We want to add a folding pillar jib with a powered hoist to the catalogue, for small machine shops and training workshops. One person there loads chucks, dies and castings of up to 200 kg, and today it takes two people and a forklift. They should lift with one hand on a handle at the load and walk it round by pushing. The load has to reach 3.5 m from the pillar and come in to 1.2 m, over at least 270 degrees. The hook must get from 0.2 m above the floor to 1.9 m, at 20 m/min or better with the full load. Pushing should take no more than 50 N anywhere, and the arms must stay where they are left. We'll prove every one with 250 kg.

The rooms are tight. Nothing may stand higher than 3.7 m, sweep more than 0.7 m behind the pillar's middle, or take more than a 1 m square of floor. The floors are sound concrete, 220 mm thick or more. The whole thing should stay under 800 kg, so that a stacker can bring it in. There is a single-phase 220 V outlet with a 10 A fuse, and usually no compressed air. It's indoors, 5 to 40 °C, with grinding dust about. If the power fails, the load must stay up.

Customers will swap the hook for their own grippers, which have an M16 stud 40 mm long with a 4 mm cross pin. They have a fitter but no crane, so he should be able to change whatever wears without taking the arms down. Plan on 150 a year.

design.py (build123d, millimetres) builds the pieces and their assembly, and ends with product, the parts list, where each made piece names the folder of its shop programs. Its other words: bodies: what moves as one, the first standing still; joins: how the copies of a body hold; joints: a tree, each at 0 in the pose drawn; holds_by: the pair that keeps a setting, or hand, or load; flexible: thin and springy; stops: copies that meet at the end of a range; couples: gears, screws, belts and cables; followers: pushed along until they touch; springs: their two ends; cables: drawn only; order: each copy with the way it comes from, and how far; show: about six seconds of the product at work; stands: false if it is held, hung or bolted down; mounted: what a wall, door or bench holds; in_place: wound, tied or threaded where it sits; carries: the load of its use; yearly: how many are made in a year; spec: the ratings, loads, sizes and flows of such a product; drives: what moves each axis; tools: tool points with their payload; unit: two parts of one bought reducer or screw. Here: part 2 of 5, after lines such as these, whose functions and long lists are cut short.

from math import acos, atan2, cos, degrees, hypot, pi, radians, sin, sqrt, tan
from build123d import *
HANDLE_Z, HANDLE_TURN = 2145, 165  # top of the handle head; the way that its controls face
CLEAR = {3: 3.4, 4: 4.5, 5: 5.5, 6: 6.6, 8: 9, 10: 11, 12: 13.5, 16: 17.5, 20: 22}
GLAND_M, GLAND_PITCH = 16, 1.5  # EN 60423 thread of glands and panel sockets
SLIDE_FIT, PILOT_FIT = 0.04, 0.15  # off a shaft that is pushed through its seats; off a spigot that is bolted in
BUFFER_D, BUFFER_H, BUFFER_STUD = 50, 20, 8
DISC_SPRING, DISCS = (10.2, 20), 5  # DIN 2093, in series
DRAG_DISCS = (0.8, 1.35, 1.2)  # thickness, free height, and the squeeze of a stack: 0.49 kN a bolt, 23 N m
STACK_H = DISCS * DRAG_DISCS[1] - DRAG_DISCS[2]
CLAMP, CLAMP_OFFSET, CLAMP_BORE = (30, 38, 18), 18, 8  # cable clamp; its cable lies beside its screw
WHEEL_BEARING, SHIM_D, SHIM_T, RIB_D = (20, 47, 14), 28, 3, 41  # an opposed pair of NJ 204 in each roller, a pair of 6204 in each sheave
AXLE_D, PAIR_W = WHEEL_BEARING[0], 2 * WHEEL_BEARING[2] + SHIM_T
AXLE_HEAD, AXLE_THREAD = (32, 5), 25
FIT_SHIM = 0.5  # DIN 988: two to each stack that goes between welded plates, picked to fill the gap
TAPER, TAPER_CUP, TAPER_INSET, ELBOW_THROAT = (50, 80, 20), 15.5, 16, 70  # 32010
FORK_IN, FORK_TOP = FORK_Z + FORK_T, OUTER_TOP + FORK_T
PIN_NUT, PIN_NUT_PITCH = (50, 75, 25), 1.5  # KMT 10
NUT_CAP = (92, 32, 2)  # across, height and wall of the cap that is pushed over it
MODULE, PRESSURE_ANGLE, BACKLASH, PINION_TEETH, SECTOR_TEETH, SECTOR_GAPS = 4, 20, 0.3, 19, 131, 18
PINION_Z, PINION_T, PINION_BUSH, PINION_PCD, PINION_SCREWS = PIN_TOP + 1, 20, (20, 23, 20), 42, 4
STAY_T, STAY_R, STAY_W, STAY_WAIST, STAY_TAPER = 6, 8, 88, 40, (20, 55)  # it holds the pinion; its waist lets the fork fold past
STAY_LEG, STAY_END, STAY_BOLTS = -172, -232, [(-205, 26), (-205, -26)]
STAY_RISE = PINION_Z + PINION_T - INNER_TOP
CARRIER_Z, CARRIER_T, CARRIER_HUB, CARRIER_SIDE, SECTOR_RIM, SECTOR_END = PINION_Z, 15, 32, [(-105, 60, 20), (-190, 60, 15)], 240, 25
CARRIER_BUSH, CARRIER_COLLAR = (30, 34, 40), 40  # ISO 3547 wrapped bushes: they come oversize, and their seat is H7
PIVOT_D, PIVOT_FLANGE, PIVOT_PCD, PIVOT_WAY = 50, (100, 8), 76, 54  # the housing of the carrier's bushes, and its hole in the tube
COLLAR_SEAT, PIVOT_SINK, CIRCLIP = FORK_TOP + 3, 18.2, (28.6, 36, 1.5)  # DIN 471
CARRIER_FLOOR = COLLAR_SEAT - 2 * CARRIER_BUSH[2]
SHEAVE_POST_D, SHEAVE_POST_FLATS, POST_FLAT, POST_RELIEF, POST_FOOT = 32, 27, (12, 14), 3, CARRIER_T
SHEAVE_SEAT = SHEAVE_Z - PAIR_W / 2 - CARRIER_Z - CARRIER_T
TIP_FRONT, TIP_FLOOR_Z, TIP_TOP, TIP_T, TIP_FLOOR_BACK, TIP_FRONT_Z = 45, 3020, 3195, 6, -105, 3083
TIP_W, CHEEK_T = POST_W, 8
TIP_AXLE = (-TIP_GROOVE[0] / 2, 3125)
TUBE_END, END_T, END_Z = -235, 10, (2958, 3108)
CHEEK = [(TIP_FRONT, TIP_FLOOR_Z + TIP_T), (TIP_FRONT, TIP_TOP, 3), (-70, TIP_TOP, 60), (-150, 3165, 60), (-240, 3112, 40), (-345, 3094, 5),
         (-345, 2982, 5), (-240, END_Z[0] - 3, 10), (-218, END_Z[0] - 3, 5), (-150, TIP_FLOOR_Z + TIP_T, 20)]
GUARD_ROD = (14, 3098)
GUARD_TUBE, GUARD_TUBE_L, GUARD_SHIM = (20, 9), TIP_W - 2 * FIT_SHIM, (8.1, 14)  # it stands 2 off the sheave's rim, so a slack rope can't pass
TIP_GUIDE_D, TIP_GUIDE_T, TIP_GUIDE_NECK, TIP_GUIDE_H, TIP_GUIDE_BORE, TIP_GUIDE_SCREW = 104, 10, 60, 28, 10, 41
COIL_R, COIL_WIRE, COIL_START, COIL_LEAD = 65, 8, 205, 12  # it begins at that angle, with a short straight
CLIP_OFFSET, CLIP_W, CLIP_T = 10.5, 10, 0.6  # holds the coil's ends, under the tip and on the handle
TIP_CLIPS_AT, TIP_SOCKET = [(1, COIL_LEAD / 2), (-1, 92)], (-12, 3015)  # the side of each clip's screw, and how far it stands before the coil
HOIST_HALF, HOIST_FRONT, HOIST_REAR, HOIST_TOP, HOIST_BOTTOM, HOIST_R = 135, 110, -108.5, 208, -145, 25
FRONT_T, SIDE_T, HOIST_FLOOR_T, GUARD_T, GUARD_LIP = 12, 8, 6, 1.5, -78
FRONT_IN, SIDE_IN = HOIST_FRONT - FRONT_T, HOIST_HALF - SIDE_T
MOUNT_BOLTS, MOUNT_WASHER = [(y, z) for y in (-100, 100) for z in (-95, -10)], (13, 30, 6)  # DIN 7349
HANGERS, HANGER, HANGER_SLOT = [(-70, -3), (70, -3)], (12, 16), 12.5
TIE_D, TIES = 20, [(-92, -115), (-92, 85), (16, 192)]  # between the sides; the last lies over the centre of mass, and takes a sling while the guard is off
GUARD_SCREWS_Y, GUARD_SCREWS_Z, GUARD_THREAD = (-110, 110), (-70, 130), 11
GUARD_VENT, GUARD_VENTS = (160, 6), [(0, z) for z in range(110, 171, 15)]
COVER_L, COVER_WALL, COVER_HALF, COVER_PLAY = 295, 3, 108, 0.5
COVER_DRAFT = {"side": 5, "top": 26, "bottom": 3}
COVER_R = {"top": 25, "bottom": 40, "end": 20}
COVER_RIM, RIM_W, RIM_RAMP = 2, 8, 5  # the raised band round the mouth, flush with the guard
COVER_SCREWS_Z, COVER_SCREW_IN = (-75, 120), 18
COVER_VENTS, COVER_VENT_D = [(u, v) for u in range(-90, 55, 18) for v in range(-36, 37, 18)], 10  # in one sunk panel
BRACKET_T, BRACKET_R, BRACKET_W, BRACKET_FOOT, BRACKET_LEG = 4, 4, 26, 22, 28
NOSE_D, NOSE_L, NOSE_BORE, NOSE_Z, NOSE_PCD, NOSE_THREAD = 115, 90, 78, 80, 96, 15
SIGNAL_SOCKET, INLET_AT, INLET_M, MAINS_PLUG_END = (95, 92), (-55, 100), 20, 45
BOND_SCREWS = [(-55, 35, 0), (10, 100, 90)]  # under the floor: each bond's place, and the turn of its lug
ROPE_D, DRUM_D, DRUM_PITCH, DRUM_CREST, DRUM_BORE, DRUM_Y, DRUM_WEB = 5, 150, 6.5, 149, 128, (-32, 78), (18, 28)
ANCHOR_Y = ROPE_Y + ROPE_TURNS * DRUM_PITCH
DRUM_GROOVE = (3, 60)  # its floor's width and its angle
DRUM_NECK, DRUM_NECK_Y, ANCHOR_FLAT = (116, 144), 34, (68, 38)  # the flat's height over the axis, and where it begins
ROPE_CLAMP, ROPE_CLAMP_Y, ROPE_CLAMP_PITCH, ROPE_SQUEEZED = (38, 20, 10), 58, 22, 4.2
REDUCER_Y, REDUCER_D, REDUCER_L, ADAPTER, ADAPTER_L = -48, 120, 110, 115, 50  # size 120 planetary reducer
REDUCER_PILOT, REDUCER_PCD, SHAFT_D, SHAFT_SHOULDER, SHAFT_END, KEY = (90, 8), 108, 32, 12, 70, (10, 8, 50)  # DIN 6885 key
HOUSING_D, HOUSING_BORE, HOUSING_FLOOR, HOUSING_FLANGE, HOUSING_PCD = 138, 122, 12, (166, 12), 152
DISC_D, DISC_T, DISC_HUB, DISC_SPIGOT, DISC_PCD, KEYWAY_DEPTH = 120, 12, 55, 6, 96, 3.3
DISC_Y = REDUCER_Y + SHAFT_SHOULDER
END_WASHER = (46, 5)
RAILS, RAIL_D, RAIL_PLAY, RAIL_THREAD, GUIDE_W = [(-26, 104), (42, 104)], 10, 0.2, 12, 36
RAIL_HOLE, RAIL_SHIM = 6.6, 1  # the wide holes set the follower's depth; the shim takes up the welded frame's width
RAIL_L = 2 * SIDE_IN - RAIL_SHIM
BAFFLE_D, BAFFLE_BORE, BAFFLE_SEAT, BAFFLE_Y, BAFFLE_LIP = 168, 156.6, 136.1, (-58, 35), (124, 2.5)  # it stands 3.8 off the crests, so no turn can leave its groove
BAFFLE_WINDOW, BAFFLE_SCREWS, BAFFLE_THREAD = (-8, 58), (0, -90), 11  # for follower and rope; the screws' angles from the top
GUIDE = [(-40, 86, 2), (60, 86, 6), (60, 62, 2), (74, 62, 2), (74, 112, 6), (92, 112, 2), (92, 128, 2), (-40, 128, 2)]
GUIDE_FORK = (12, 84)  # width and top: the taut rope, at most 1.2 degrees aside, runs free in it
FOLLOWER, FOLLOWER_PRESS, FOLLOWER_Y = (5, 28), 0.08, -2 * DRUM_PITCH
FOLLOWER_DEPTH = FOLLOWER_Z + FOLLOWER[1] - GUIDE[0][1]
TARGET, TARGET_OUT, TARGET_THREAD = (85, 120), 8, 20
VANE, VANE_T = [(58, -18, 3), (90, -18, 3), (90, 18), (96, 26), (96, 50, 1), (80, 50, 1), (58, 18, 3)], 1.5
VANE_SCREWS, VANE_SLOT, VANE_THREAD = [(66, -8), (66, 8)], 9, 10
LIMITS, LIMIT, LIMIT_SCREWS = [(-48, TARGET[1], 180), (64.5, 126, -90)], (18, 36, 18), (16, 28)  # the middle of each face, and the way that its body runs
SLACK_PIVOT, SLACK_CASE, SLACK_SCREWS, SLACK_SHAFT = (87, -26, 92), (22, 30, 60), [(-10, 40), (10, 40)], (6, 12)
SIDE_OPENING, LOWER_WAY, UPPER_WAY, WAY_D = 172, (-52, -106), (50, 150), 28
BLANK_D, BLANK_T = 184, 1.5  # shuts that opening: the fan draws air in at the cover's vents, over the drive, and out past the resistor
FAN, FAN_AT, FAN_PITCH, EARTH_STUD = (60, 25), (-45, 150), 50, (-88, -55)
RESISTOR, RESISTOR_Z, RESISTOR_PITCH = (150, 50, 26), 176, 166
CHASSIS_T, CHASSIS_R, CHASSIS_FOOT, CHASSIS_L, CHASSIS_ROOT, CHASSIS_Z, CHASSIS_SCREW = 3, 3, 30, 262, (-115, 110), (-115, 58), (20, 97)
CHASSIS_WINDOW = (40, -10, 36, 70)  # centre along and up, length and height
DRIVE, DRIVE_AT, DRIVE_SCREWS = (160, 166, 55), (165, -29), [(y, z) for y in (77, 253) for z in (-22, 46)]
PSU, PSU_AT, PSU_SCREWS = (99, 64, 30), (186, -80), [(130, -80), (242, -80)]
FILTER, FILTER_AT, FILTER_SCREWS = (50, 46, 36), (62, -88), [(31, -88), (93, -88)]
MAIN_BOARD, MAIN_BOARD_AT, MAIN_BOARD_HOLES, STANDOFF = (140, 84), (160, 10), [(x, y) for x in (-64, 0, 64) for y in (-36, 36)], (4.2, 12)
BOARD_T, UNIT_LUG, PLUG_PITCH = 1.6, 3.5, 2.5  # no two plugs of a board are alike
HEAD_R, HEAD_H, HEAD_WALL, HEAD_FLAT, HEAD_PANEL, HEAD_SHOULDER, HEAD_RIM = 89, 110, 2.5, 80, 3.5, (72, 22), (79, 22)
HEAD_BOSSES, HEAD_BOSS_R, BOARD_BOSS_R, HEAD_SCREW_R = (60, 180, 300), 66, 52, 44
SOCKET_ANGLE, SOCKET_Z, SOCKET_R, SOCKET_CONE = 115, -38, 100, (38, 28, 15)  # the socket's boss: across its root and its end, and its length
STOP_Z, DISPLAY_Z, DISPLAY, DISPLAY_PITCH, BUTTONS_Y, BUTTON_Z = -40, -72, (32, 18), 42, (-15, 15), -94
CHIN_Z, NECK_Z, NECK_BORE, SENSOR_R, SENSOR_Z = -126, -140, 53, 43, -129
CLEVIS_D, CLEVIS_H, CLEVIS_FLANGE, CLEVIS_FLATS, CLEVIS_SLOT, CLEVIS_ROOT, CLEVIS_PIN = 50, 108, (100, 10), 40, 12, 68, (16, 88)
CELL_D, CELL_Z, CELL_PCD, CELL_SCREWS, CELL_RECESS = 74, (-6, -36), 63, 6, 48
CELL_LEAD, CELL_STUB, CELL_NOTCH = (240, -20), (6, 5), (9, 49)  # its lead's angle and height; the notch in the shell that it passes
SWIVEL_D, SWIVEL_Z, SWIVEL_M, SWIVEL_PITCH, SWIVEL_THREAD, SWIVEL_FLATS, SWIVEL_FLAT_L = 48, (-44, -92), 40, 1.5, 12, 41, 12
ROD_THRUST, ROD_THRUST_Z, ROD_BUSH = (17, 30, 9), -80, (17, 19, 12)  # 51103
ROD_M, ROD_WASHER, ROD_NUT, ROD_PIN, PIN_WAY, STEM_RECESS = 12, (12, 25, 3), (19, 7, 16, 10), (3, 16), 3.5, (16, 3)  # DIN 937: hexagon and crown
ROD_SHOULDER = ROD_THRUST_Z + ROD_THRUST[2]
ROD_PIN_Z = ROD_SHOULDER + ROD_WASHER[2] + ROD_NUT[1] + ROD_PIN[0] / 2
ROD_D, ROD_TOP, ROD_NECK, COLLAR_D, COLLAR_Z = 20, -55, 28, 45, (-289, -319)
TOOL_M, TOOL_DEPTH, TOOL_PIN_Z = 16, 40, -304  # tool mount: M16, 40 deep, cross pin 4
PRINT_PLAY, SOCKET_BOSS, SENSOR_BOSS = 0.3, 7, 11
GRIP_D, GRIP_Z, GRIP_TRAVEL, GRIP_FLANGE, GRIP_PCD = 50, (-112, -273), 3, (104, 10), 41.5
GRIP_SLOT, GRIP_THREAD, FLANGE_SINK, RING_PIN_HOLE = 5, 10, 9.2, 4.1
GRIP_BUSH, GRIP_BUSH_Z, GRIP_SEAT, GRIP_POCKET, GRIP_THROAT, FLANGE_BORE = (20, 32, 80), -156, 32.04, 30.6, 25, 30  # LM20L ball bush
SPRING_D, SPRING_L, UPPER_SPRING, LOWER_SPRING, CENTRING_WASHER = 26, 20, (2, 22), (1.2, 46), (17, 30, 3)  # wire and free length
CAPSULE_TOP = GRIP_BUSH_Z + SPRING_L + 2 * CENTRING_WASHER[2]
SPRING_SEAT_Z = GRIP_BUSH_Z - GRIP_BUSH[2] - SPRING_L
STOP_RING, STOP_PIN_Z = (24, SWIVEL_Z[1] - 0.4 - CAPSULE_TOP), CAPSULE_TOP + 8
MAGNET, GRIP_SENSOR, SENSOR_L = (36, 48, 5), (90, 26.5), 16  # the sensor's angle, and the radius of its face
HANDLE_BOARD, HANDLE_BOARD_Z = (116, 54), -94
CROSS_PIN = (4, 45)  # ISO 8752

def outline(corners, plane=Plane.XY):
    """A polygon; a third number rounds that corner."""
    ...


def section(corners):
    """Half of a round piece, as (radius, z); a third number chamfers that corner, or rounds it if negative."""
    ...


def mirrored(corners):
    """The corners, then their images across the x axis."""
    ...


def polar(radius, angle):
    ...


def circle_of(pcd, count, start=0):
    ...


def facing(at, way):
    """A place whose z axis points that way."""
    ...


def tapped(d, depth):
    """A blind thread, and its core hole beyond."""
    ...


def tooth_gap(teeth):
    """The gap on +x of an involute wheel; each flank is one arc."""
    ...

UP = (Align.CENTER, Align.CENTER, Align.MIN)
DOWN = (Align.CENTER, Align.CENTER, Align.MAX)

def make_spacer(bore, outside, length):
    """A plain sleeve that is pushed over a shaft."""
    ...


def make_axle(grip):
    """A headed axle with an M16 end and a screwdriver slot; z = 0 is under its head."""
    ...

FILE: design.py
def make_steering_pinion():
    with BuildPart() as p:
        with BuildSketch() as s:
            RegularPolygon(MODULE * (PINION_TEETH / 2 + 1), PINION_TEETH, major_radius=False)
            with PolarLocations(0, PINION_TEETH):
                add(tooth_gap(PINION_TEETH), mode=Mode.SUBTRACT)
        extrude(s.sketch, PINION_T, dir=(0, 0, 1))
        Hole(PINION_BUSH[1] / 2)  # H7 seat of an ISO 3547 wrapped bush
        with PolarLocations(PINION_PCD / 2, PINION_SCREWS, 45):
            Hole(6 / 2)
    return p.part


def make_pinion_stay():
    """Its foot lies on z = 0, and its round end on the elbow's axis."""
    t, r, half, rise = STAY_T, STAY_R, STAY_W / 2, STAY_RISE
    with BuildPart() as p:
        extrude(outline([(0, rise), (STAY_LEG + t, rise, r), (STAY_LEG + t, 0, r + t), (STAY_END, 0),
                         (STAY_END, t), (STAY_LEG, t, r), (STAY_LEG, rise + t, r + t), (0, rise + t)], Plane.XZ), half, both=True)
        taper = mirrored([(0, half), (STAY_TAPER[0], half), (STAY_TAPER[1], STAY_WAIST / 2), (rise + t, STAY_WAIST / 2)])
        extrude(outline(taper, Plane.ZY), -STAY_END, both=True, mode=Mode.INTERSECT)
        with Locations((0, 0, rise)):
            Cylinder(half, t, align=UP)
        for d, places in ((CLEAR[6], circle_of(PINION_PCD, PINION_SCREWS, 45)), (CLEAR[8], STAY_BOLTS)):
            with Locations(*places):
                Hole(d / 2)
    return p.part


def make_pivot_housing():
    """z = 0 lies on the upper fork."""
    (flange, t), bore, shank, end = PIVOT_FLANGE, CARRIER_BUSH[1] / 2, (PIVOT_D - SLIDE_FIT) / 2, CARRIER_FLOOR - FORK_TOP
    mouth, step = CARRIER_COLLAR / 2 + 0.5, COLLAR_SEAT - FORK_TOP - 1
    with BuildPart() as p:
        revolve(section([(bore, end, 0.8), (shank, end, 1.5), (shank, 0), (flange / 2, 0, 0.5), (flange / 2, t, 1), (mouth, t, 0.5), (mouth, step), (bore, step, 0.8)]), Axis.Z)
        with Locations((0, 0, t)), PolarLocations(PIVOT_PCD / 2, 4, 45):
            CounterSinkHole(CLEAR[8] / 2, PIVOT_SINK / 2, t + 1, 90)
    return p.part


CIRCLIP_GROOVE = [CARRIER_FLOOR - COLLAR_SEAT - 0.2 - depth for depth in (CIRCLIP[2] + 0.1, 0)]


def make_carrier_spindle():
    """z = 0 is the underside of the collar, which rests on the upper bush; a circlip under the housing keeps it from lifting."""
    journal, collar, spigot = (CARRIER_BUSH[0] - SLIDE_FIT) / 2, CARRIER_COLLAR / 2, (AXLE_D - SLIDE_FIT) / 2
    (low, high), groove, seat = CIRCLIP_GROOVE, CIRCLIP[0] / 2, CARRIER_Z - COLLAR_SEAT
    end, neck = low - 4, seat + CARRIER_T
    with BuildPart() as p:
        revolve(section([(0, end), (journal, end, 1.5), (journal, low), (groove, low), (groove, high), (journal, high), (journal, 0), (collar, 0, 0.5), (collar, seat, 0.5), (spigot, seat),
                         (spigot, neck - 1.5, 0.5), (6.5, neck - 1.5), (6.5, neck + 2), (8, neck + 2), (8, neck + AXLE_THREAD, 1.5), (0, neck + AXLE_THREAD)]), Axis.Z)
        with Locations((0, 0, neck + AXLE_THREAD)):
            Box(AXLE_D, 3, 2, align=DOWN, mode=Mode.SUBTRACT)  # a screwdriver holds it while its nut is run on
    return p.part


def make_sheave_post():
    r, seat, journal = SHEAVE_POST_D / 2, SHEAVE_SEAT, (AXLE_D - SLIDE_FIT) / 2
    neck = seat + PAIR_W + SHIM_T
    with BuildPart() as p:
        revolve(section([(0, -POST_FOOT), (8, -POST_FOOT, 1.5), (8, -POST_RELIEF), (6.5, -POST_RELIEF), (6.5, 0), (r, 0), (r, seat - 3, 1), (SHIM_D / 2, seat - 3), (SHIM_D / 2, seat), (journal, seat),
                         (journal, neck - 1.5, 0.5), (6.5, neck - 1.5), (6.5, neck + 2), (8, neck + 2), (8, neck + AXLE_THREAD, 1.5), (0, neck + AXLE_THREAD)]), Axis.Z)
        with Locations(*[(0, s * (SHEAVE_POST_FLATS / 2 + 5), POST_FLAT[0]) for s in (1, -1)]):
            Box(SHEAVE_POST_D, 10, POST_FLAT[1], mode=Mode.SUBTRACT)  # spanner flats
    return p.part


def make_tube_end():
    with BuildPart() as p:
        Box(TIP_W, END_Z[1] - END_Z[0], END_T, align=(Align.CENTER, Align.MIN, Align.MIN))
        with Locations((TIP_SOCKET[0], TIP_SOCKET[1] - END_Z[0])):
            Hole(GLAND_M / 2)
    return p.part


def make_tip_cheek():
    with BuildPart() as p:
        extrude(outline([(x, z - TIP_FLOOR_Z, *r) for x, z, *r in CHEEK]), CHEEK_T, dir=(0, 0, 1))
        for (x, z), d in ((TIP_AXLE, AXLE_D), (GUARD_ROD, CLEAR[8])):
            with Locations((x, z - TIP_FLOOR_Z)):
                Hole(d / 2)
    return p.part


def make_tip_front():
    with BuildPart() as p:
        Box(TIP_W, TIP_TOP - TIP_FRONT_Z, TIP_T, align=(Align.CENTER, Align.MIN, Align.MIN))
    return p.part


TIP_CLIPS = [Rot(0, 0, COIL_START) * Pos(COIL_R + s * CLIP_OFFSET, -back, 0) * Rot(0, 0, 90 * s) * Rot(180, 0, 0) for s, back in TIP_CLIPS_AT]
TIP_CLIP_HOLES = [(clip.position.X, clip.position.Y) for clip in TIP_CLIPS]


def make_tip_floor():
    half = TIP_W / 2 + CHEEK_T
    with BuildPart() as p:
        extrude(outline(mirrored([(TIP_FLOOR_BACK, half, 2), (TIP_FRONT, half, 2)])), TIP_T, dir=(0, 0, 1))
        Hole(TIP_GUIDE_NECK / 2 + 0.25)
        with Locations((0, TIP_GUIDE_SCREW), (0, -TIP_GUIDE_SCREW)):
            Hole(5 / 2)
        with Locations(*TIP_CLIP_HOLES):
            Hole(4 / 2)
    return p.part


def make_tip_axle():
    return make_axle(TIP_W + 2 * CHEEK_T)


def make_tip_spacer():
    return make_spacer(AXLE_D, SHIM_D, (TIP_W - PAIR_W) / 2 - FIT_SHIM)


def make_guard_tube():
    with BuildPart() as p:
        Cylinder(GUARD_TUBE[0] / 2, GUARD_TUBE_L)
        Hole(GUARD_TUBE[1] / 2)
    return p.part


def make_tip_guide():
    bore, neck = TIP_GUIDE_BORE / 2, TIP_GUIDE_NECK / 2
    with BuildPart() as p:
        revolve(section([(bore, -TIP_GUIDE_T, -6), (TIP_GUIDE_D / 2, -TIP_GUIDE_T, -3), (TIP_GUIDE_D / 2, 0), (neck, 0), (neck, TIP_GUIDE_H, 1), (bore, TIP_GUIDE_H, -4)]), Axis.Z)
        with Locations((0, TIP_GUIDE_SCREW), (0, -TIP_GUIDE_SCREW)):
            Hole(CLEAR[5] / 2)
    return p.part


# ================================================================ hoist
NOSE_SCREWS = [(y, NOSE_Z + z) for y, z in circle_of(NOSE_PCD, 3, 90)]
LIMIT_HOLES = [(y + along * cos(radians(turn)), z + along * sin(radians(turn))) for y, z, turn in LIMITS for along in LIMIT_SCREWS]
SLACK_HOLES = [(SLACK_PIVOT[1] - along, SLACK_PIVOT[2] + up) for up, along in SLACK_SCREWS]
RESISTOR_HOLES = [(s * RESISTOR_PITCH / 2, RESISTOR_Z) for s in (1, -1)]
FAN_HOLES = [(FAN_AT[0] + s * FAN_PITCH / 2, FAN_AT[1] + t * FAN_PITCH / 2) for s in (1, -1) for t in (1, -1)]
CHASSIS_HOLES = [(CHASSIS_SCREW[0], s * CHASSIS_SCREW[1]) for s in (1, -1)]
UNIT_STUDS = DRIVE_SCREWS + PSU_SCREWS + FILTER_SCREWS
STANDOFF_HOLES = [(MAIN_BOARD_AT[0] + x, MAIN_BOARD_AT[1] + y) for x, y in MAIN_BOARD_HOLES]
ROPE_CLAMP_HOLES = [(0, s * ROPE_CLAMP_PITCH / 2) for s in (1, -1)]
ROPE_CLAMP_SEAT = Pos(0, -ANCHOR_FLAT[0], ROPE_CLAMP_Y) * Location(Plane.XZ)


def make_hoist_front():
    with BuildPart() as p:
        with BuildSketch():
            add(outline([(-HOIST_HALF, HOIST_BOTTOM), (HOIST_HALF, HOIST_BOTTOM), (HOIST_HALF, HOIST_TOP), (-HOIST_HALF, HOIST_TOP)]))
            with Locations((0, NOSE_Z)):
                Circle(NOSE_BORE / 2, mode=Mode.SUBTRACT)  # for the rope and the slack switch's lever
        extrude(amount=FRONT_T, dir=(0, 0, 1))
        for d, places in ((12, MOUNT_BOLTS), (10, HANGERS), (CLEAR[5], NOSE_SCREWS), (3, LIMIT_HOLES), (4, RESISTOR_HOLES + SLACK_HOLES), (GLAND_M, [SIGNAL_SOCKET])):
            with Locations(*places):
                Hole(d / 2)
        with Locations(*[facing((y, HOIST_TOP, FRONT_T / 2), (0, 1, 0)) for y in GUARD_SCREWS_Y]):
            tapped(4, GUARD_THREAD)
    return p.part


def make_side_plate(holes):
    """A side of the hoist's frame; holes lists (diameter, places)."""
    with BuildPart() as p:
        extrude(outline([(FRONT_IN, HOIST_BOTTOM), (FRONT_IN, HOIST_TOP), (HOIST_REAR, HOIST_TOP, HOIST_R), (HOIST_REAR, HOIST_BOTTOM, HOIST_R)]), SIDE_T, dir=(0, 0, 1))
        for d, places in ((RAIL_HOLE, RAILS), (WAY_D, [LOWER_WAY]), *holes):
            with Locations(*places):
                Hole(d / 2)
        with Locations(*[facing((HOIST_REAR, z, SIDE_T / 2), (-1, 0, 0)) for z in GUARD_SCREWS_Z]):
            tapped(4, GUARD_THREAD)
    return p.part


def make_motor_side():
    return make_side_plate([(HOUSING_D, [(0, 0)]), (6, circle_of(HOUSING_PCD, 6))])


def make_control_side():
    return make_side_plate([(SIDE_OPENING, [(0, 0)]), (WAY_D, [UPPER_WAY]), (FAN[0] - 4, [FAN_AT]), (4, FAN_HOLES), (6, CHASSIS_HOLES + [EARTH_STUD])])


def make_hoist_floor():
    with BuildPart() as p:
        extrude(outline(mirrored([(HOIST_REAR + HOIST_R, SIDE_IN), (FRONT_IN, SIDE_IN)])), HOIST_FLOOR_T, dir=(0, 0, 1))
        with Locations(INLET_AT):
            Hole(INLET_M / 2)
        with Locations(*[(x, y) for x, y, _ in BOND_SCREWS]):
            Hole(6 / 2)
    return p.part


def make_blanking_plate():
    """It lies under the chassis's foot, and is held by its screws."""
    low, high = CHASSIS_ROOT
    with BuildPart() as p:
        with BuildSketch():
            Circle(BLANK_D / 2)
            add(outline([(0, low, 3), (CHASSIS_FOOT, low, 3), (CHASSIS_FOOT, high, 3), (0, high, 3)]))
        extrude(amount=BLANK_T)
        with Locations(*CHASSIS_HOLES):
            Hole(CLEAR[6] / 2)
    return p.part


def make_tie_bar():
    with BuildPart() as p:
        Cylinder(TIE_D / 2, 2 * SIDE_IN)
    return p.part


def make_guard():
    """It covers top and rear, carries nothing, and slides off backward."""
    t, r = GUARD_T, HOIST_R
    top, bottom, rear, front = HOIST_TOP, HOIST_BOTTOM, HOIST_REAR, HOIST_FRONT
    with BuildPart() as p:
        extrude(outline([(front, top), (rear, top, r), (rear, bottom, r), (GUARD_LIP, bottom), (GUARD_LIP, bottom - t), (rear - t, bottom - t, r + t), (rear - t, top + t, r + t), (front, top + t)], Plane.XZ), HOIST_HALF, both=True)
        with Locations(*[(FRONT_IN + FRONT_T / 2, y, top) for y in GUARD_SCREWS_Y],
                       *[facing((rear, s * (SIDE_IN + SIDE_T / 2), z), (-1, 0, 0)) for s in (1, -1) for z in GUARD_SCREWS_Z]):
            Hole(CLEAR[4] / 2, 2 * t)
        with BuildSketch(Plane.YZ.offset(rear)), Locations(*GUARD_VENTS):
            SlotOverall(*GUARD_VENT)
        extrude(amount=2 * t, both=True, mode=Mode.SUBTRACT)
    return p.part


def cover_wall(name, z, inset=0.0):
    """How far that wall of a cover lies from the drum's axis, z from the mouth and inset under the skin."""
    mouth = {"side": COVER_HALF, "top": HOIST_TOP - COVER_PLAY, "bottom": -HOIST_BOTTOM - COVER_PLAY}[name]
    draft = radians(COVER_DRAFT[name])
    return mouth - z * tan(draft) - inset / cos(draft)


def hollow(w, h, depth, plane, inset):
    """A shallow pressed hollow whose floor lies on the plane; its flanks rise at 25 degrees."""
    spread, grow = depth / tan(radians(25)), 2 * inset * tan(radians(25 / 2))
    w, h = w + grow, h + grow
    with BuildPart() as p:
        with BuildSketch(plane):
            RectangleRounded(w, h, min(h / 2 - 0.5, 12))
        with BuildSketch(plane.offset(depth)):
            RectangleRounded(w + 2 * spread, h + 2 * spread, min(h / 2 - 0.5, 12) + spread)
        loft(ruled=True)
    return p.part


def cover_panel(side, inset=0.0):
    """The floor of that side's sunk panel, which runs out toward the end."""
    lean = radians(COVER_DRAFT["side"] - 1.5)
    return Plane((side * (cover_wall("side", 160, inset) - 2), -25, 160), x_dir=(-side * sin(lean), 0, cos(lean)), z_dir=(side * cos(lean), 0, sin(lean)))


def cover_ring(z, inset):
    """The section of a cover, z from its mouth."""
    side, top, bottom = (cover_wall(name, z, inset) for name in ("side", "top", "bottom"))
    upper, lower = COVER_R["top"] - inset, COVER_R["bottom"] - inset
    return outline([(side, -bottom, lower), (side, top, upper), (-side, top, upper), (-side, -bottom, lower)], Plane.XY.offset(z))


def cover_body(inset):
    """The solid of a cover, inset under its skin; it runs on past the mouth."""
    ends = (-40, COVER_L - inset)
    wall = lambda name, sign: [(sign * cover_wall(name, z, inset), z) for z in ends[::sign]]
    with BuildPart() as p:
        extrude(outline(wall("top", 1) + wall("bottom", -1), Plane.YZ), 2 * COVER_HALF, both=True)
        extrude(outline(wall("side", 1) + wall("side", -1), Plane.XZ), 2 * HOIST_TOP, both=True, mode=Mode.INTERSECT)
        for name, side in (("top", 1), ("bottom", -1)):
            corners = [e for e in p.edges().filter_by(GeomType.LINE) if e.bounding_box().size.Z > COVER_L and side * e.center().Y > 0 and abs(e.center().X) > 90]
            fillet(corners, COVER_R[name] - inset)
        fillet(p.faces().sort_by(Axis.Z)[-1].edges(), COVER_R["end"] - inset)
        loft([cover_ring(z - inset * COVER_RIM / RIM_RAMP, inset + s * COVER_RIM) for z, s in ((ends[0], -1), (RIM_W, -1), (RIM_W + 2 * RIM_RAMP, 1))], ruled=True)
        for s in (1, -1):
            add(hollow(210, 110, 8, cover_panel(s, inset), inset), mode=Mode.SUBTRACT)
        add(hollow(100, 3, 4, Plane.XY.offset(ends[1] - 2.5), inset), mode=Mode.SUBTRACT)
    return p.part


def cover_screw_places(inset=0.0):
    draft = radians(COVER_DRAFT["side"])
    return [facing((s * cover_wall("side", COVER_SCREW_IN), z, COVER_SCREW_IN), (s * cos(draft), 0, sin(draft))) * Pos(0, 0, -inset) for s in (1, -1) for z in COVER_SCREWS_Z]


def cover_vent_places():
    return [Location(cover_panel(1)) * Pos(u, v, 0) for u, v in COVER_VENTS]


def make_cover():
    with BuildPart() as p:
        add(cover_body(0))
        add(cover_body(COVER_WALL), mode=Mode.SUBTRACT)
        split(bisect_by=Plane.XY.offset(COVER_PLAY))
        with Locations(*cover_screw_places()):
            Hole(CLEAR[4] / 2, 2 * COVER_WALL)
        with Locations(*cover_vent_places()):
            Hole(COVER_VENT_D / 2, 2 * COVER_WALL)
    return p.part


BRACKET_HOLE = Pos(-cover_wall("side", 0, COVER_WALL), -COVER_SCREWS_Z[0], 0) * cover_screw_places(COVER_WALL)[0]


def make_cover_bracket():
    """Its heel is the origin: the foot runs along -x, the leg up z with the cover's draft."""
    t, r, draft = BRACKET_T, BRACKET_R, radians(COVER_DRAFT["side"])
    tip = (-BRACKET_LEG * sin(draft), BRACKET_LEG * cos(draft))
    with BuildPart() as p:
        extrude(outline([(-BRACKET_FOOT, 0), (0, 0, r + t), tip, (tip[0] - t * cos(draft), tip[1] - t * sin(draft)), (-t / cos(draft) - t * tan(draft), t, r), (-BRACKET_FOOT, t)], Plane.XZ), BRACKET_W / 2, both=True)
        with Locations(BRACKET_HOLE):
            Hole(4 / 2, 2 * t)
    return p.part


def make_nose():
    with BuildPart() as p:
        revolve(section([(NOSE_BORE / 2, 0, 1), (NOSE_D / 2, 0, 1), (NOSE_D / 2, NOSE_L, -10), (NOSE_BORE / 2, NOSE_L, -6)]), Axis.Z)
        with Locations(*[facing((y, z - NOSE_Z, 0), (0, 0, -1)) for y, z in NOSE_SCREWS]):
            tapped(5, NOSE_THREAD)
    return p.part


def baffle_screw_places(d):
    """Where the baffle's screws cross that diameter, from the reducer's face, with x forward and y down."""
    return [facing((*polar(d / 2, a - 90), HOUSING_FLOOR / 2), (*polar(1, a - 90), 0)) for a in BAFFLE_SCREWS]

def make_reducer_housing():
    """z = 0 is the face that the reducer is bolted to; the flange lies below."""
    tube, bore, pilot, flange = (HOUSING_D - PILOT_FIT) / 2, HOUSING_BORE / 2, REDUCER_PILOT[0] / 2, HOUSING_FLANGE[0] / 2
    face = -HOIST_HALF - REDUCER_Y
    end = face - HOUSING_FLANGE[1]
    with BuildPart() as p:
        revolve(section([(bore, end, 1), (flange, end, 1), (flange, face), (tube, face), (tube, face + 12), (tube - 1, face + 14), (tube - 1, HOUSING_FLOOR, 1), (pilot, HOUSING_FLOOR, 0.5), (pilot, 0, 0.5), (bore, 0)]), Axis.Z)
        with Locations((0, 0, HOUSING_FLOOR)), PolarLocations(REDUCER_PCD / 2, 4, 45):
            Hole(CLEAR[8] / 2, HOUSING_FLOOR + 1)
        with Locations((0, 0, face)), PolarLocations(HOUSING_PCD / 2, 6):
            Hole(CLEAR[6] / 2, HOUSING_FLANGE[1] + 1)
        with Locations(*baffle_screw_places(2 * tube - 2)):
            tapped(5, BAFFLE_THREAD)
    return p.part


def make_baffle(window=True):
    """A fixed sleeve round the drum, seated on the reducer's housing and measured like it."""
    (start, end), outside, bore, seat, lip = (y - REDUCER_Y for y in BAFFLE_Y), BAFFLE_D / 2, BAFFLE_BORE / 2, BAFFLE_SEAT / 2, BAFFLE_LIP[0] / 2
    floor, (rear, front) = HOUSING_FLOOR + BAFFLE_LIP[1], BAFFLE_WINDOW
    with BuildPart() as p:
        revolve(section([(seat, start, 1), (outside, start, 1), (outside, end, 1), (bore, end, 1), (bore, floor), (lip, floor), (lip, HOUSING_FLOOR), (seat, HOUSING_FLOOR)]), Axis.Z)
        if window:
            extrude(outline([(rear, floor + 1, 5), (front, floor + 1, 5), (front, end + 1), (rear, end + 1)], Plane.XZ), outside + 1, dir=(0, -1, 0), mode=Mode.SUBTRACT)
        with Locations(*baffle_screw_places(BAFFLE_D)):
            Hole(CLEAR[5] / 2, outside - seat + 1)
    return p.part


def make_drive_disc():
    bore, hub, spigot, face = SHAFT_D / 2, DISC_HUB / 2, (DISC_HUB - PILOT_FIT) / 2, DRUM_WEB[0] - DISC_Y
    end = face + DISC_SPIGOT
    with BuildPart() as p:
        revolve(section([(bore, 0, 1), (hub, 0, 1), (hub, face - DISC_T, -3), (DISC_D / 2, face - DISC_T, 1), (DISC_D / 2, face, 1), (spigot, face), (spigot, end, 1), (bore, end, 1)]), Axis.Z)
        Box(bore + KEYWAY_DEPTH, KEY[0], end, align=(Align.MIN, Align.CENTER, Align.MIN), mode=Mode.SUBTRACT)
        with PolarLocations(DISC_PCD / 2, 4, 45):
            Hole(10 / 2)
    return p.part


def make_drum(grooved=True):
    """z runs along the axis from the hoist's middle; the groove is left-handed and runs out into the neck at +x."""
    (start, end), (low, high), crest, bore = DRUM_Y, DRUM_WEB, DRUM_CREST / 2, DRUM_BORE / 2
    root, floor, flare = (DRUM_D - ROPE_D) / 2, DRUM_GROOVE[0] / 2, 2.5 * tan(radians(DRUM_GROOVE[1] / 2))
    mouth, neck = (d / 2 for d in DRUM_NECK)
    with BuildPart() as p:
        revolve(section([(bore, start, 1), (crest, start), (crest, DRUM_NECK_Y), (neck, DRUM_NECK_Y), (neck, end, 1), (mouth, end, 1), (mouth, high),
                         (DISC_HUB / 2, high, 0.5), (DISC_HUB / 2, low, 0.5), (bore, low)]), Axis.Z)
        if grooved:
            groove = section(mirrored([(root, floor), (root + 2.5, floor + flare)]))
            turn = sweep(groove, Edge.make_helix(DRUM_PITCH, DRUM_PITCH, root, lefthand=True), is_frenet=True, mode=Mode.PRIVATE)
            for k in range(-11, 1):
                add(Pos(0, 0, ANCHOR_Y + (k + 0.25) * DRUM_PITCH) * Rot(0, 0, -90) * turn, mode=Mode.SUBTRACT)
        with PolarLocations(DISC_PCD / 2, 4, 45):
            Hole(CLEAR[10] / 2)
        with Locations((0, -ANCHOR_FLAT[0], ANCHOR_FLAT[1])):
            Box(DRUM_D, neck, end, align=(Align.CENTER, Align.MAX, Align.MIN), mode=Mode.SUBTRACT)
        with Locations(ROPE_CLAMP_SEAT), Locations(*ROPE_CLAMP_HOLES):
            Hole(6 / 2, neck - mouth)
    return p.part


def make_end_washer():
    with BuildPart() as p:
        Cylinder(END_WASHER[0] / 2, END_WASHER[1], align=UP)
        Hole(CLEAR[12] / 2)
    return p.part


def make_rope_clamp():
    length, width, t = ROPE_CLAMP
    with BuildPart() as p:
        with BuildSketch():
            RectangleRounded(width, length, 4)
        extrude(amount=t)
        Box(width, ROPE_D, ROPE_SQUEEZED, align=UP, mode=Mode.SUBTRACT)
        with Locations(*ROPE_CLAMP_HOLES):
            Hole(CLEAR[6] / 2)
    return p.part


def make_guide_rail():
    with BuildPart() as p:
        Cylinder(RAIL_D / 2, RAIL_L)
        with Locations(*[facing((0, 0, s * RAIL_L / 2), (0, 0, s)) for s in (1, -1)]):
            tapped(5, RAIL_THREAD)
    return p.part


def make_rope_guide():
    with BuildPart() as p:
        extrude(outline(GUIDE), GUIDE_W / 2, both=True)
        with Locations(*RAILS):
            Hole((RAIL_D + RAIL_PLAY) / 2)
        with Locations((*TARGET, GUIDE_W / 2)):
            tapped(6, TARGET_THREAD)
        with Locations(*[facing((x, GUIDE[-1][1], -y), (0, 1, 0)) for x, y in VANE_SCREWS]):
            tapped(4, VANE_THREAD)
        with Locations((GUIDE[2][0], GUIDE_FORK[1], 0)):
            Box(40, 40, GUIDE_FORK[0], align=(Align.CENTER, Align.MAX, Align.CENTER), mode=Mode.SUBTRACT)
        with Locations(facing((0, GUIDE[0][1], -FOLLOWER_Y), (0, -1, 0))):
            Hole(FOLLOWER[0] / 2, FOLLOWER_DEPTH)
    return p.part


def make_limit_vane():
    with BuildPart() as p:
        with BuildSketch() as s:
            add(outline(VANE))
            with Locations(*VANE_SCREWS):
                SlotOverall(VANE_SLOT, CLEAR[4], rotation=90, mode=Mode.SUBTRACT)  # they set the lower limit
        extrude(s.sketch, VANE_T, dir=(0, 0, 1))
    return p.part


def make_follower_pin():
    """Its tip has the form of the drum's groove."""
    tip, r, length = DRUM_GROOVE[0] / 2, (FOLLOWER[0] + FOLLOWER_PRESS) / 2, FOLLOWER[1]
    with BuildPart() as p:
        revolve(section([(0, 0), (tip, 0), (r, (r - tip) / tan(radians(DRUM_GROOVE[1] / 2))), (r, length, 0.5), (0, length)]), Axis.Z)
    return p.part


def make_chassis():
    """The blade lies in XY, x away from the frame and y up; the foot stands up along z."""
    t, r, (low, high), (y, z, w, h) = CHASSIS_T, CHASSIS_R, CHASSIS_ROOT, CHASSIS_WINDOW
    with BuildPart() as p:
        extrude(outline([(0, CHASSIS_FOOT), (0, 0, r + t), (CHASSIS_L, 0), (CHASSIS_L, t), (t, t, r), (t, CHASSIS_FOOT)], Plane.XZ), 2 * high, both=True)
        extrude(outline([(-1, low), (CHASSIS_L, low, 5), (CHASSIS_L, CHASSIS_Z[1], 5), (70, CHASSIS_Z[1], 10), (22, high, 5), (-1, high)]), CHASSIS_FOOT, dir=(0, 0, 1), mode=Mode.INTERSECT)
        with BuildSketch(), Locations((y, z)):
            RectangleRounded(w, h, 10)
        extrude(amount=t, mode=Mode.SUBTRACT)
        with Locations(*[facing((0, z, x), (-1, 0, 0)) for x, z in CHASSIS_HOLES]):
            Hole(CLEAR[6] / 2, 2 * t)
        for d, places in ((4, UNIT_STUDS), (STANDOFF[0], STANDOFF_HOLES)):
            with Locations(*places):
                Hole(d / 2, 2 * t)
    return p.part


def make_main_board():
    with BuildPart() as p:
        with BuildSketch():
            RectangleRounded(*MAIN_BOARD, 3)
        extrude(amount=BOARD_T)
        with Locations(*MAIN_BOARD_HOLES):
            Hole(3.2 / 2)
    return p.part


# ================================================================ handle
def head_body(inset, flat):
    (top_r, drop), (rim_r, rise), r = HEAD_SHOULDER, HEAD_RIM, HEAD_R - inset
    with BuildPart() as p:
        revolve(section([(0, -HEAD_H), (rim_r - inset - 0.4 * bool(inset), -HEAD_H), (r, rise - HEAD_H, inset - 40), (r, -drop - inset / 3, inset - 16), (top_r - inset / 2, -inset, inset - 10), (0, -inset)]), Axis.Z)
        split(bisect_by=Plane.YZ.offset(flat), keep=Keep.BOTTOM)
    return p.part


def on_panel(y, z):
    return Pos(HEAD_FLAT, y, z) * Location(Plane.YZ)


HEAD_SOCKET = Location(Plane((*polar(SOCKET_R, SOCKET_ANGLE), SOCKET_Z), x_dir=(0, 0, 1), z_dir=(*polar(1, SOCKET_ANGLE), 0)))
TAIL_CLIP = Rot(0, 0, 180 - HANDLE_TURN) * Pos(COIL_R - CLIP_OFFSET, 15, 0) * Rot(0, 0, 90)
HEAD_SCREWS = [polar(HEAD_SCREW_R, a) for a in HEAD_BOSSES]
TOP_INSERTS = [*[Pos(x, y, 0) for x, y in HEAD_SCREWS], TAIL_CLIP]
GRIP_SENSOR_SEAT = Rot(0, 0, GRIP_SENSOR[0]) * Pos(GRIP_SENSOR[1] + SENSOR_L, 0, GRIP_Z[0] + MAGNET[2] / 2) * Location(Plane.YZ)


def make_head_shell():
    with BuildPart() as p:
        add(head_body(0, HEAD_FLAT))
        add(head_body(HEAD_WALL, HEAD_FLAT - HEAD_PANEL), mode=Mode.SUBTRACT)
        with Locations(HEAD_SOCKET):
            Cone(SOCKET_CONE[0] / 2, SOCKET_CONE[1] / 2, SOCKET_CONE[2], align=DOWN)
            Hole((GLAND_M + PRINT_PLAY) / 2, 12)
        extrude(HEAD_SOCKET * hexagon(19 + PRINT_PLAY, -SOCKET_BOSS), -SOCKET_CONE[2], mode=Mode.SUBTRACT)  # holds the socket's nut
        for angle in HEAD_BOSSES:  # posts for the board and the chin, on a web
            with Locations(Rot(0, 0, angle)):
                with Locations((BOARD_BOSS_R, 0, HANDLE_BOARD_Z)):
                    Cylinder(4.5, 30, align=UP)
                with Locations((HEAD_BOSS_R, 0, -HEAD_H)):
                    Cylinder(5, 46, align=UP)
                with Locations((BOARD_BOSS_R, 0, HANDLE_BOARD_Z + 10)):
                    Box(HEAD_R - 1.5 - BOARD_BOSS_R, 3, 20, align=(Align.MIN, Align.CENTER, Align.MIN))
                with Locations((BOARD_BOSS_R, 0, HANDLE_BOARD_Z)):
                    Hole(4 / 2, 8)
                with Locations((HEAD_BOSS_R, 0, -HEAD_H)):
                    Hole(5 / 2, 12)
        with Locations(*[on_panel(s * DISPLAY_PITCH / 2, DISPLAY_Z) for s in (1, -1)]):
            Cylinder(3.5, 9, align=DOWN)
        Hole(CELL_D / 2 + 0.3, 2 * HEAD_WALL)
        with Locations(Rot(0, 0, CELL_LEAD[0])):
            Box(CELL_NOTCH[1], CELL_NOTCH[0], 4 * HEAD_WALL, align=(Align.MIN, Align.CENTER, Align.CENTER), mode=Mode.SUBTRACT)
        with Locations(*TOP_INSERTS):
            Cylinder(5, 12, align=DOWN)
            Hole(5 / 2, 10)
        for d, places in ((16 + PRINT_PLAY, [(0, STOP_Z)]), (12 + PRINT_PLAY, [(y, BUTTON_Z) for y in BUTTONS_Y]), (2.4, [(s * DISPLAY_PITCH / 2, DISPLAY_Z) for s in (1, -1)])):
            with Locations(*[on_panel(*at) for at in places]):
                Hole(d / 2, 10)
        with Locations(on_panel(0, DISPLAY_Z)):
            Box(DISPLAY[0] + 0.6, DISPLAY[1] + 0.6, 2 * HEAD_PANEL + 2, mode=Mode.SUBTRACT)
    return p.part


def make_head_chin():
    rim, outside, neck, lip = -HEAD_H, HEAD_RIM[0], NECK_BORE / 2, HEAD_RIM[0] - HEAD_WALL - 0.7  # the lip centres it in the shell
    with BuildPart() as p:
        revolve(section([(lip, rim + 3, 0.5), (lip, rim), (outside, rim), (outside - 2, rim - 4, -3), (neck + 12, CHIN_Z, -4), (neck + 3, NECK_Z), (neck, NECK_Z), (neck, CHIN_Z + 3),
                         (neck + 12, CHIN_Z + 3), (lip - 2.5, rim - 1.5), (lip - 2.5, rim + 3)]), Axis.Z)
        with Locations(*[(*polar(HEAD_BOSS_R, a), rim) for a in HEAD_BOSSES]):
            Cylinder(6, 9.5, align=DOWN)
            Hole(CLEAR[4] / 2, 12)
        with Locations(*[(*polar(HEAD_BOSS_R, a), rim - 5) for a in HEAD_BOSSES]):
            Cylinder(4, 10, align=DOWN, mode=Mode.SUBTRACT)
        with Locations((SENSOR_R, 0, SENSOR_Z)):
            Cylinder(7, SENSOR_BOSS, align=UP)
            Hole((8 + PRINT_PLAY) / 2, 14)
        with Locations(GRIP_SENSOR_SEAT):
            Cylinder(7, SENSOR_BOSS, align=DOWN)
            Box(14, GRIP_Z[0] + MAGNET[2] / 2 - CHIN_Z - 2.5, SENSOR_BOSS, align=(Align.CENTER, Align.MAX, Align.MAX))
            Hole((8 + PRINT_PLAY) / 2, SENSOR_BOSS + 1)
    return p.part


def make_clevis():
    (flange, t), (pin, pin_z) = CLEVIS_FLANGE, CLEVIS_PIN
    with BuildPart() as p:
        revolve(section([(0, CELL_Z[0] + 1), (CELL_RECESS / 2, CELL_Z[0] + 1), (CELL_RECESS / 2, CELL_Z[0]), (CELL_D / 2, CELL_Z[0], 0.5), (CELL_D / 2, 0), (flange / 2, 0), (flange / 2, t, 1),
                         (CLEVIS_D / 2, t), (CLEVIS_D / 2, CLEVIS_H, 3), (0, CLEVIS_H)]), Axis.Z)
        with Locations((0, 0, CLEVIS_ROOT)):
            Box(CLEVIS_D + 2, CLEVIS_SLOT, CLEVIS_H, align=UP, mode=Mode.SUBTRACT)
        with Locations(*[(0, s * (CLEVIS_FLATS / 2 + 5), CLEVIS_ROOT) for s in (1, -1)]):
            Box(CLEVIS_D, 10, CLEVIS_H, align=UP, mode=Mode.SUBTRACT)
        with Locations(facing((0, 0, pin_z), (0, 1, 0))):
            Hole(pin / 2)
        with PolarLocations(CELL_PCD / 2, CELL_SCREWS, 30):
            Hole(CLEAR[6] / 2, 2 * t)
        with Locations(*HEAD_SCREWS):
            Hole(CLEAR[4] / 2, 2 * t)
    return p.part


def make_swivel_stem():
    face, joint, thread = CELL_Z[1], SWIVEL_Z[0], SWIVEL_M / 2
    with BuildPart() as p:
        revolve(section([(0, face + 22), (8, face + 22, 1.5), (8, face + 4), (6.5, face + 4), (6.5, face), (14, face), (14, face - 1), (SWIVEL_D / 2, face - 1, 0.5), (SWIVEL_D / 2, joint),
                         (thread - 1.2, joint), (thread - 1.2, joint - 3), (thread, joint - 3), (thread, joint - SWIVEL_THREAD, 1.2), (0, joint - SWIVEL_THREAD)]), Axis.Z)
        with Locations((0, 0, joint - SWIVEL_THREAD)):
            Hole(STEM_RECESS[0] / 2, STEM_RECESS[1])  # clears the rod's end
        with Locations(*[(0, s * (SWIVEL_FLATS / 2 + 5), joint) for s in (1, -1)]):
            Box(SWIVEL_D, 10, 10, align=UP, mode=Mode.SUBTRACT)  # spanner flats
    return p.part


def make_swivel_base():
    (top, bottom), thread, seat, bush = SWIVEL_Z, SWIVEL_M / 2, ROD_THRUST[1] / 2, ROD_BUSH[1] / 2
    relief = top - SWIVEL_THREAD - 2
    with BuildPart() as p:
        revolve(section([(thread, top), (SWIVEL_D / 2, top, 0.5), (SWIVEL_D / 2, bottom, 1), (bush, bottom, 0.5), (bush, ROD_THRUST_Z), (seat, ROD_THRUST_Z), (seat, ROD_THRUST_Z + 4, 0.5),
                         (18, ROD_THRUST_Z + 4), (18, relief - 4), (thread + 0.3, relief - 4), (thread + 0.3, relief), (thread, relief)]), Axis.Z)
        with Locations(*[(0, s * (SWIVEL_FLATS / 2 + 5), bottom) for s in (1, -1)]):
            Box(SWIVEL_D, 10, SWIVEL_FLAT_L, align=UP, mode=Mode.SUBTRACT)  # spanner flats
        with Locations(facing((0, 0, ROD_PIN_Z), (1, 0, 0))):
            Hole(PIN_WAY / 2)  # the nut's pin is driven in and out through here
    return p.part


def make_load_rod(stock=0.0):
    """The nut is tightened on the journal's shoulder, so it sets no play."""
    journal, shank, neck, (top, end) = (ROD_THRUST[0] - SLIDE_FIT) / 2 + stock, (ROD_D - SLIDE_FIT) / 2 + stock, ROD_NECK / 2, COLLAR_Z
    thread, relief = ROD_M / 2, ROD_SHOULDER + ROD_WASHER[2]
    with BuildPart() as p:
        revolve(section([(0, ROD_TOP), (thread, ROD_TOP, 1), (thread, relief), (thread - 1.25, relief), (thread - 1.25, ROD_SHOULDER), (journal, ROD_SHOULDER, 0.5), (journal, GRIP_BUSH_Z), (shank, GRIP_BUSH_Z, 0.5),
                         (shank, SPRING_SEAT_Z, -0.8), (neck, SPRING_SEAT_Z), (neck, top, -1), (COLLAR_D / 2, top, 1), (COLLAR_D / 2, end, 4), (0, end)]), Axis.Z)
        with Locations((0, 0, end)):
            tapped(TOOL_M, TOOL_DEPTH + 3)
        for d, z in ((ROD_PIN[0], ROD_PIN_Z), (CROSS_PIN[0], STOP_PIN_Z), (CROSS_PIN[0], TOOL_PIN_Z)):
            with Locations(facing((0, 0, z), (1, 0, 0))):
                Hole(d / 2)
    return p.part


def make_stop_ring():
    """It holds the upper washer down, and keeps the rod from rising in the swivel."""
    with BuildPart() as p:
        add(make_spacer(ROD_THRUST[0], *STOP_RING))
        with Locations(facing((0, 0, STOP_PIN_Z - CAPSULE_TOP), (1, 0, 0))):
            Hole(RING_PIN_HOLE / 2)
    return p.part


def make_grip_spring(wire):
    with BuildPart() as p:
        Cylinder(SPRING_D / 2, SPRING_L, align=UP)
        Hole(SPRING_D / 2 - wire)
    return p.part


def make_grip():
    (top, end), throat, pocket, seat = GRIP_Z, GRIP_THROAT / 2, GRIP_POCKET / 2, GRIP_SEAT / 2
    spigot = MAGNET[0] / 2 - 0.05
    with BuildPart() as p:
        revolve(section([(throat, top + MAGNET[2], 0.5), (spigot, top + MAGNET[2], 0.5), (spigot, top), (GRIP_D / 2, top, 0.5), (GRIP_D / 2, end, 0.5), (seat + 0.5, end), (seat + 0.5, end + 36), (seat, end + 37),
                         (seat, GRIP_BUSH_Z), (pocket, GRIP_BUSH_Z), (pocket, CAPSULE_TOP), (throat, CAPSULE_TOP)]), Axis.Z)
        with BuildSketch(Plane.YZ), Locations((0, STOP_PIN_Z)):
            SlotOverall(4 + 2 * GRIP_TRAVEL, GRIP_SLOT, rotation=90)
        extrude(amount=GRIP_D, both=True, mode=Mode.SUBTRACT)
        with Locations((0, 0, end)), PolarLocations(GRIP_PCD / 2, 3):
            tapped(4, GRIP_THREAD)
    return p.part


def make_grip_flange():
    (d, t), bore, seat = GRIP_FLANGE, FLANGE_BORE / 2, GRIP_D / 2 + 0.05
    with BuildPart() as p:
        revolve(section([(bore, -t, 0.5), (seat + 8, -t), (d / 2, -3, -1), (d / 2, 2, -1), (seat, 2), (seat, 0), (bore, 0)]), Axis.Z)
        with Locations(*[facing((x, y, -t), (0, 0, -1)) for x, y in circle_of(GRIP_PCD, 3)]):
            CounterSinkHole(CLEAR[4] / 2, FLANGE_SINK / 2, t + 1, 90)
    return p.part


def make_handle_board():
    with BuildPart() as p:
        Cylinder(HANDLE_BOARD[0] / 2, BOARD_T, align=UP)
        Hole(HANDLE_BOARD[1] / 2)
        with Locations(*[polar(BOARD_BOSS_R, a) for a in HEAD_BOSSES]):
            Hole(3.2 / 2)
    return p.part


# ================================================================ standard parts
SOCKET_HEAD = {3: (5.5, 2.5), 4: (7, 3), 5: (8.5, 4), 6: (10, 5), 8: (13, 6), 10: (16, 8), 12: (18, 10)}  # across, key
HEXAGON = {4: (7, 2.8), 6: (10, 4), 8: (13, 5.3), 12: (18, 7.5), 16: (24, 10), 20: (30, 12.5)}  # across flats, height of a bolt's head
WASHER = {5: (5.3, 10, 1), 6: (6.4, 12, 1.6), 8: (8.4, 16, 1.6), 12: (13, 24, 2.5), 16: (17, 30, 3), 20: (21, 37, 3)}
SHOULDER_HEAD = {12: (18, 9, 6, 10, 16), 16: (24, 11, 8, 12, 18)}  # ISO 7379: across, height and key; the thread and its length
NUT_H, THIN_NUT_H = {6: 5.2, 8: 6.8, 20: 18}, {16: 8}
LOCK_NUT_H = {4: (3.2, 5), 12: (10.8, 14.4), 16: (14.8, 19.6)}  # its hexagon, and over its nylon ring


def hexagon(flats, z=0.0):
    with BuildSketch(Plane.XY.offset(z)) as sketch:
        RegularPolygon(flats / 2, 6, major_radius=False)
    return sketch.sketch


def make_cap_screw(d, length):
    head, key = SOCKET_HEAD[d]
    with BuildPart() as p:
        revolve(section([(0, d), (head / 2, d, d / 10), (head / 2, 0), (d / 2, 0), (d / 2, -length, min(0.6, 0.12 * d)), (0, -length)]), Axis.Z)
        extrude(hexagon(key, d), -0.55 * d, mode=Mode.SUBTRACT)
    return p.part


def make_button_screw(d, length):
    with BuildPart() as p:
        revolve(section([(0, 0.55 * d), (0.4 * d, 0.55 * d), (0.8 * d, 0.3 * d), (0.95 * d, 0.08 * d), (0.95 * d, 0), (d / 2, 0), (d / 2, -length, 0.12 * d), (0, -length)]), Axis.Z)
        extrude(hexagon(0.6 * d, 0.55 * d), -0.35 * d, mode=Mode.SUBTRACT)
    return p.part


def make_countersunk_screw(d, length):
    with BuildPart() as p:
        revolve(section([(0, 0), (1.12 * d, 0), (d / 2, -0.62 * d), (d / 2, -length, 0.1 * d), (0, -length)]), Axis.Z)
        extrude(hexagon(0.625 * d), -0.45 * d, mode=Mode.SUBTRACT)
    return p.part


def make_tapping_screw(d, length):
    with BuildPart() as p:
        revolve(section([(0, 2.4), (2.75, 2.4, 1), (2.75, 0), (d / 2, 0), (d / 2, 2.3 - length), (0.3, -length), (0, -length)]), Axis.Z)
    return p.part


def make_bolt(d, length):
    flats, height = HEXAGON[d]
    with BuildPart() as p:
        extrude(hexagon(flats), height)
        revolve(section([(0, 0), (0.58 * flats, 0, 0.06 * flats), (0.58 * flats, height, 0.07 * flats), (0, height)]), Axis.Z, mode=Mode.INTERSECT)
        revolve(section([(0, 0), (d / 2, 0), (d / 2, -length, 0.6), (0, -length)]), Axis.Z)
    return p.part


def make_nut(d, height, flats=None):
    with BuildPart() as p:
        extrude(hexagon(flats or HEXAGON[d][0]), height)
        Hole(d / 2)
    return p.part


def make_lock_nut(d):
    flats, (height, top) = HEXAGON[d][0], LOCK_NUT_H[d]
    with BuildPart() as p:
        extrude(hexagon(flats), height)
        with Locations((0, 0, height)):
            Cone(0.47 * flats, 0.4 * flats, top - height, align=UP)
        Hole(d / 2)
    return p.part


def make_castle_nut():
    flats, body, crown, height = ROD_NUT
    with BuildPart() as p:
        extrude(hexagon(flats), body)
        Cylinder(crown / 2, height, align=UP)
        Hole(ROD_M / 2)
        with Locations((0, 0, body)), PolarLocations(0, 3):
            Box(flats, ROD_PIN[0] + 0.5, height, align=UP, mode=Mode.SUBTRACT)
    return p.part


def make_disc_stack():
    """Disc springs in series, squeezed as fitted: the lowest stands on its rim, and the highest is pressed at its bore."""
    (inner, outer), t, step, land = (d / 2 for d in DISC_SPRING), DRAG_DISCS[0], STACK_H / DISCS, 0.6
    rim = [c for k in range(0, DISCS, 2) for c in ((outer, max(0, k * step - t)), (outer, k * step + t), (inner + land, (k + 1) * step))]
    bore = [c for k in range(DISCS, 0, -2) for c in ((inner, min(DISCS * step, k * step + t)), (inner, k * step - t), (outer - land, (k - 1) * step))]
    with BuildPart() as p:
        revolve(section(rim + bore), Axis.Z)
    return p.part


def make_ring(bore, outside, width):
    """Washers, shims, bushes, stand-offs, seals and magnets."""
    with BuildPart() as p:
        Cylinder(outside / 2, width, align=UP)
        Hole(bore / 2)
    return p.part


def make_spring_pin(d, length):
    with BuildPart() as p:
        revolve(section([(0.3 * d, 0), (d / 2, 0, d / 10), (d / 2, length, d / 10), (0.3 * d, length)]), Axis.Z)
        Box(d, 0.3, length, align=(Align.MIN, Align.CENTER, Align.MIN), mode=Mode.SUBTRACT)
    return p.part


def make_stud(d, length):
    with BuildPart() as p:
        Cylinder(d / 2, length, align=DOWN)
    return p.part


def make_clinch_stud(d, length):
    with BuildPart() as p:
        revolve(section([(0, 0), (d / 2, 0), (d / 2, length, 0.12 * d), (0, length)]), Axis.Z)
    return p.part


def make_insert(d, length):
    with BuildPart() as p:
        Cylinder((d + 1) / 2, length, align=DOWN)
        Hole(d / 2)
    return p.part


def make_race(size, inner):
    bore, outside, width = size
    part = bore + 0.32 * (outside - bore)
    return make_ring(bore, part, width) if inner else make_ring(part + 0.6, outside, width)


def make_thrust_washer(size, shaft, upper):
    bore, outside, height = size
    t = 0.3 * height if shaft else 0.7 * height
    with BuildPart() as p:
        with Locations((0, 0, height - t if upper else 0)):
            Cylinder(outside / 2 - 0.1 * shaft, t, align=UP)
        Hole(bore / 2 + 0.5 * (not shaft))
    return p.part


def make_taper_race(cone):
    """z = 0 is the back face of the cone, which carries the rollers."""
    bore, outside, width = TAPER
    wide, narrow, cup = 0.465 * outside, 0.42 * outside, width - TAPER_CUP
    with BuildPart() as p:
        if cone:
            revolve(section([(bore / 2, 0, 0.5), (wide - 3, 0), (wide, cup), (narrow, width), (bore / 2, width, 0.5)]), Axis.Z)
        else:
            revolve(section([(wide, cup), (outside / 2, cup), (outside / 2, width, 0.5), (narrow, width)]), Axis.Z)
    return p.part


def make_slotted_nut(size):
    bore, outside, height = size
    with BuildPart() as p:
        revolve(section([(bore / 2, 0), (outside / 2, 0, height / 8), (outside / 2, height, height / 8), (bore / 2, height)]), Axis.Z)
        with PolarLocations(outside / 2, 4):
            Box(outside / 12, outside / 10, height, align=UP, mode=Mode.SUBTRACT)
    return p.part


def make_nut_cap():
    """Its rim lies on z = 0; the inner skirt grips the nut."""
    (d, height, t), grip = NUT_CAP, PIN_NUT[1] / 2
    r, roof = d / 2, height - t
    with BuildPart() as p:
        revolve(section([(0, roof), (grip, roof), (grip, 4), (grip + t, 4), (grip + t, roof), (r - t, roof, -2), (r - t, 0), (r, 0), (r, height, -4), (0, height)]), Axis.Z)
    return p.part


def make_key():
    width, height, length = KEY
    with BuildPart() as p:
        with BuildSketch():
            SlotOverall(length, width)
        extrude(amount=height)
    return p.part


def make_shoulder_bolt(d, length):
    (head, height, key, m, end), r = SHOULDER_HEAD[d], (d - SLIDE_FIT) / 2
    with BuildPart() as p:
        revolve(section([(0, height), (head / 2, height, 1), (head / 2, 0), (r, 0), (r, -length), (m / 2, -length), (m / 2, -length - end, 1), (0, -length - end)]), Axis.Z)
        extrude(hexagon(key, height), -0.75 * key, mode=Mode.SUBTRACT)
    return p.part


def make_nipple():
    with BuildPart() as p:
        revolve(section([(0, -5.5), (3, -5.5), (3, 0), (2.2, 0), (2.2, 7), (3.25, 8), (3.25, 9.5), (2, 11), (0, 11)]), Axis.Z)
        extrude(hexagon(7), 3)
    return p.part


def make_relief_valve():
    with BuildPart() as p:
        revolve(section([(0, -5.5), (3, -5.5), (3, 5), (3.5, 5), (3.5, 7, 0.8), (0, 7)]), Axis.Z)
        extrude(hexagon(8), 4)
    return p.part


def make_buffer():
    with BuildPart() as p:
        revolve(section([(0, -BUFFER_STUD), (4, -BUFFER_STUD), (4, 0), (BUFFER_D / 2, 0), (BUFFER_D / 2, BUFFER_H), (0, BUFFER_H)]), Axis.Z)
    return p.part


def make_cable_clamp():
    """Its screw is on z; the cable runs along x, beside it toward -y."""
    length, width, height = CLAMP
    with BuildPart() as p:
        with Locations((0, -CLAMP_OFFSET / 2, 0)):
            Box(length, width, height, align=UP)
        fillet(p.edges().filter_by(Axis.X).group_by(Axis.Z)[-1], 4)
        Hole(CLEAR[5] / 2)
        with Locations(facing((0, -CLAMP_OFFSET, height / 2), (1, 0, 0))):
            Hole(CLAMP_BORE / 2)
        with Locations((0, -CLAMP_OFFSET, height / 2)):
            Box(length, width, 1, align=(Align.CENTER, Align.MIN, Align.CENTER), mode=Mode.SUBTRACT)
    return p.part


def make_tail_clip():
    """Its screw is on z; the cable runs along x, beside it toward -y."""
    r = COIL_WIRE / 2
    with BuildPart() as p:
        with BuildSketch(Plane.YZ):
            with Locations((-CLIP_OFFSET, 0)):
                SlotCenterToCenter(2 * r, 2 * (r + CLIP_T), rotation=90)
                Rectangle(CLIP_OFFSET + 4, 2 * CLIP_T, align=(Align.MIN, Align.CENTER))
                SlotCenterToCenter(2 * r, 2 * r, rotation=90, mode=Mode.SUBTRACT)
        extrude(amount=CLIP_W / 2, both=True)
        split(bisect_by=Plane.XY)
        Hole(CLEAR[4] / 2)
    return p.part


def make_gland():
    with BuildPart() as p:
        revolve(section([(0, -8), (8, -8), (8, 0), (7.6, 0), (7.6, 5.5), (10.6, 5.5), (10.6, 25, 3), (0, 25)]), Axis.Z)
        extrude(hexagon(19), 3.5)
        Hole(4.5)
    return p.part
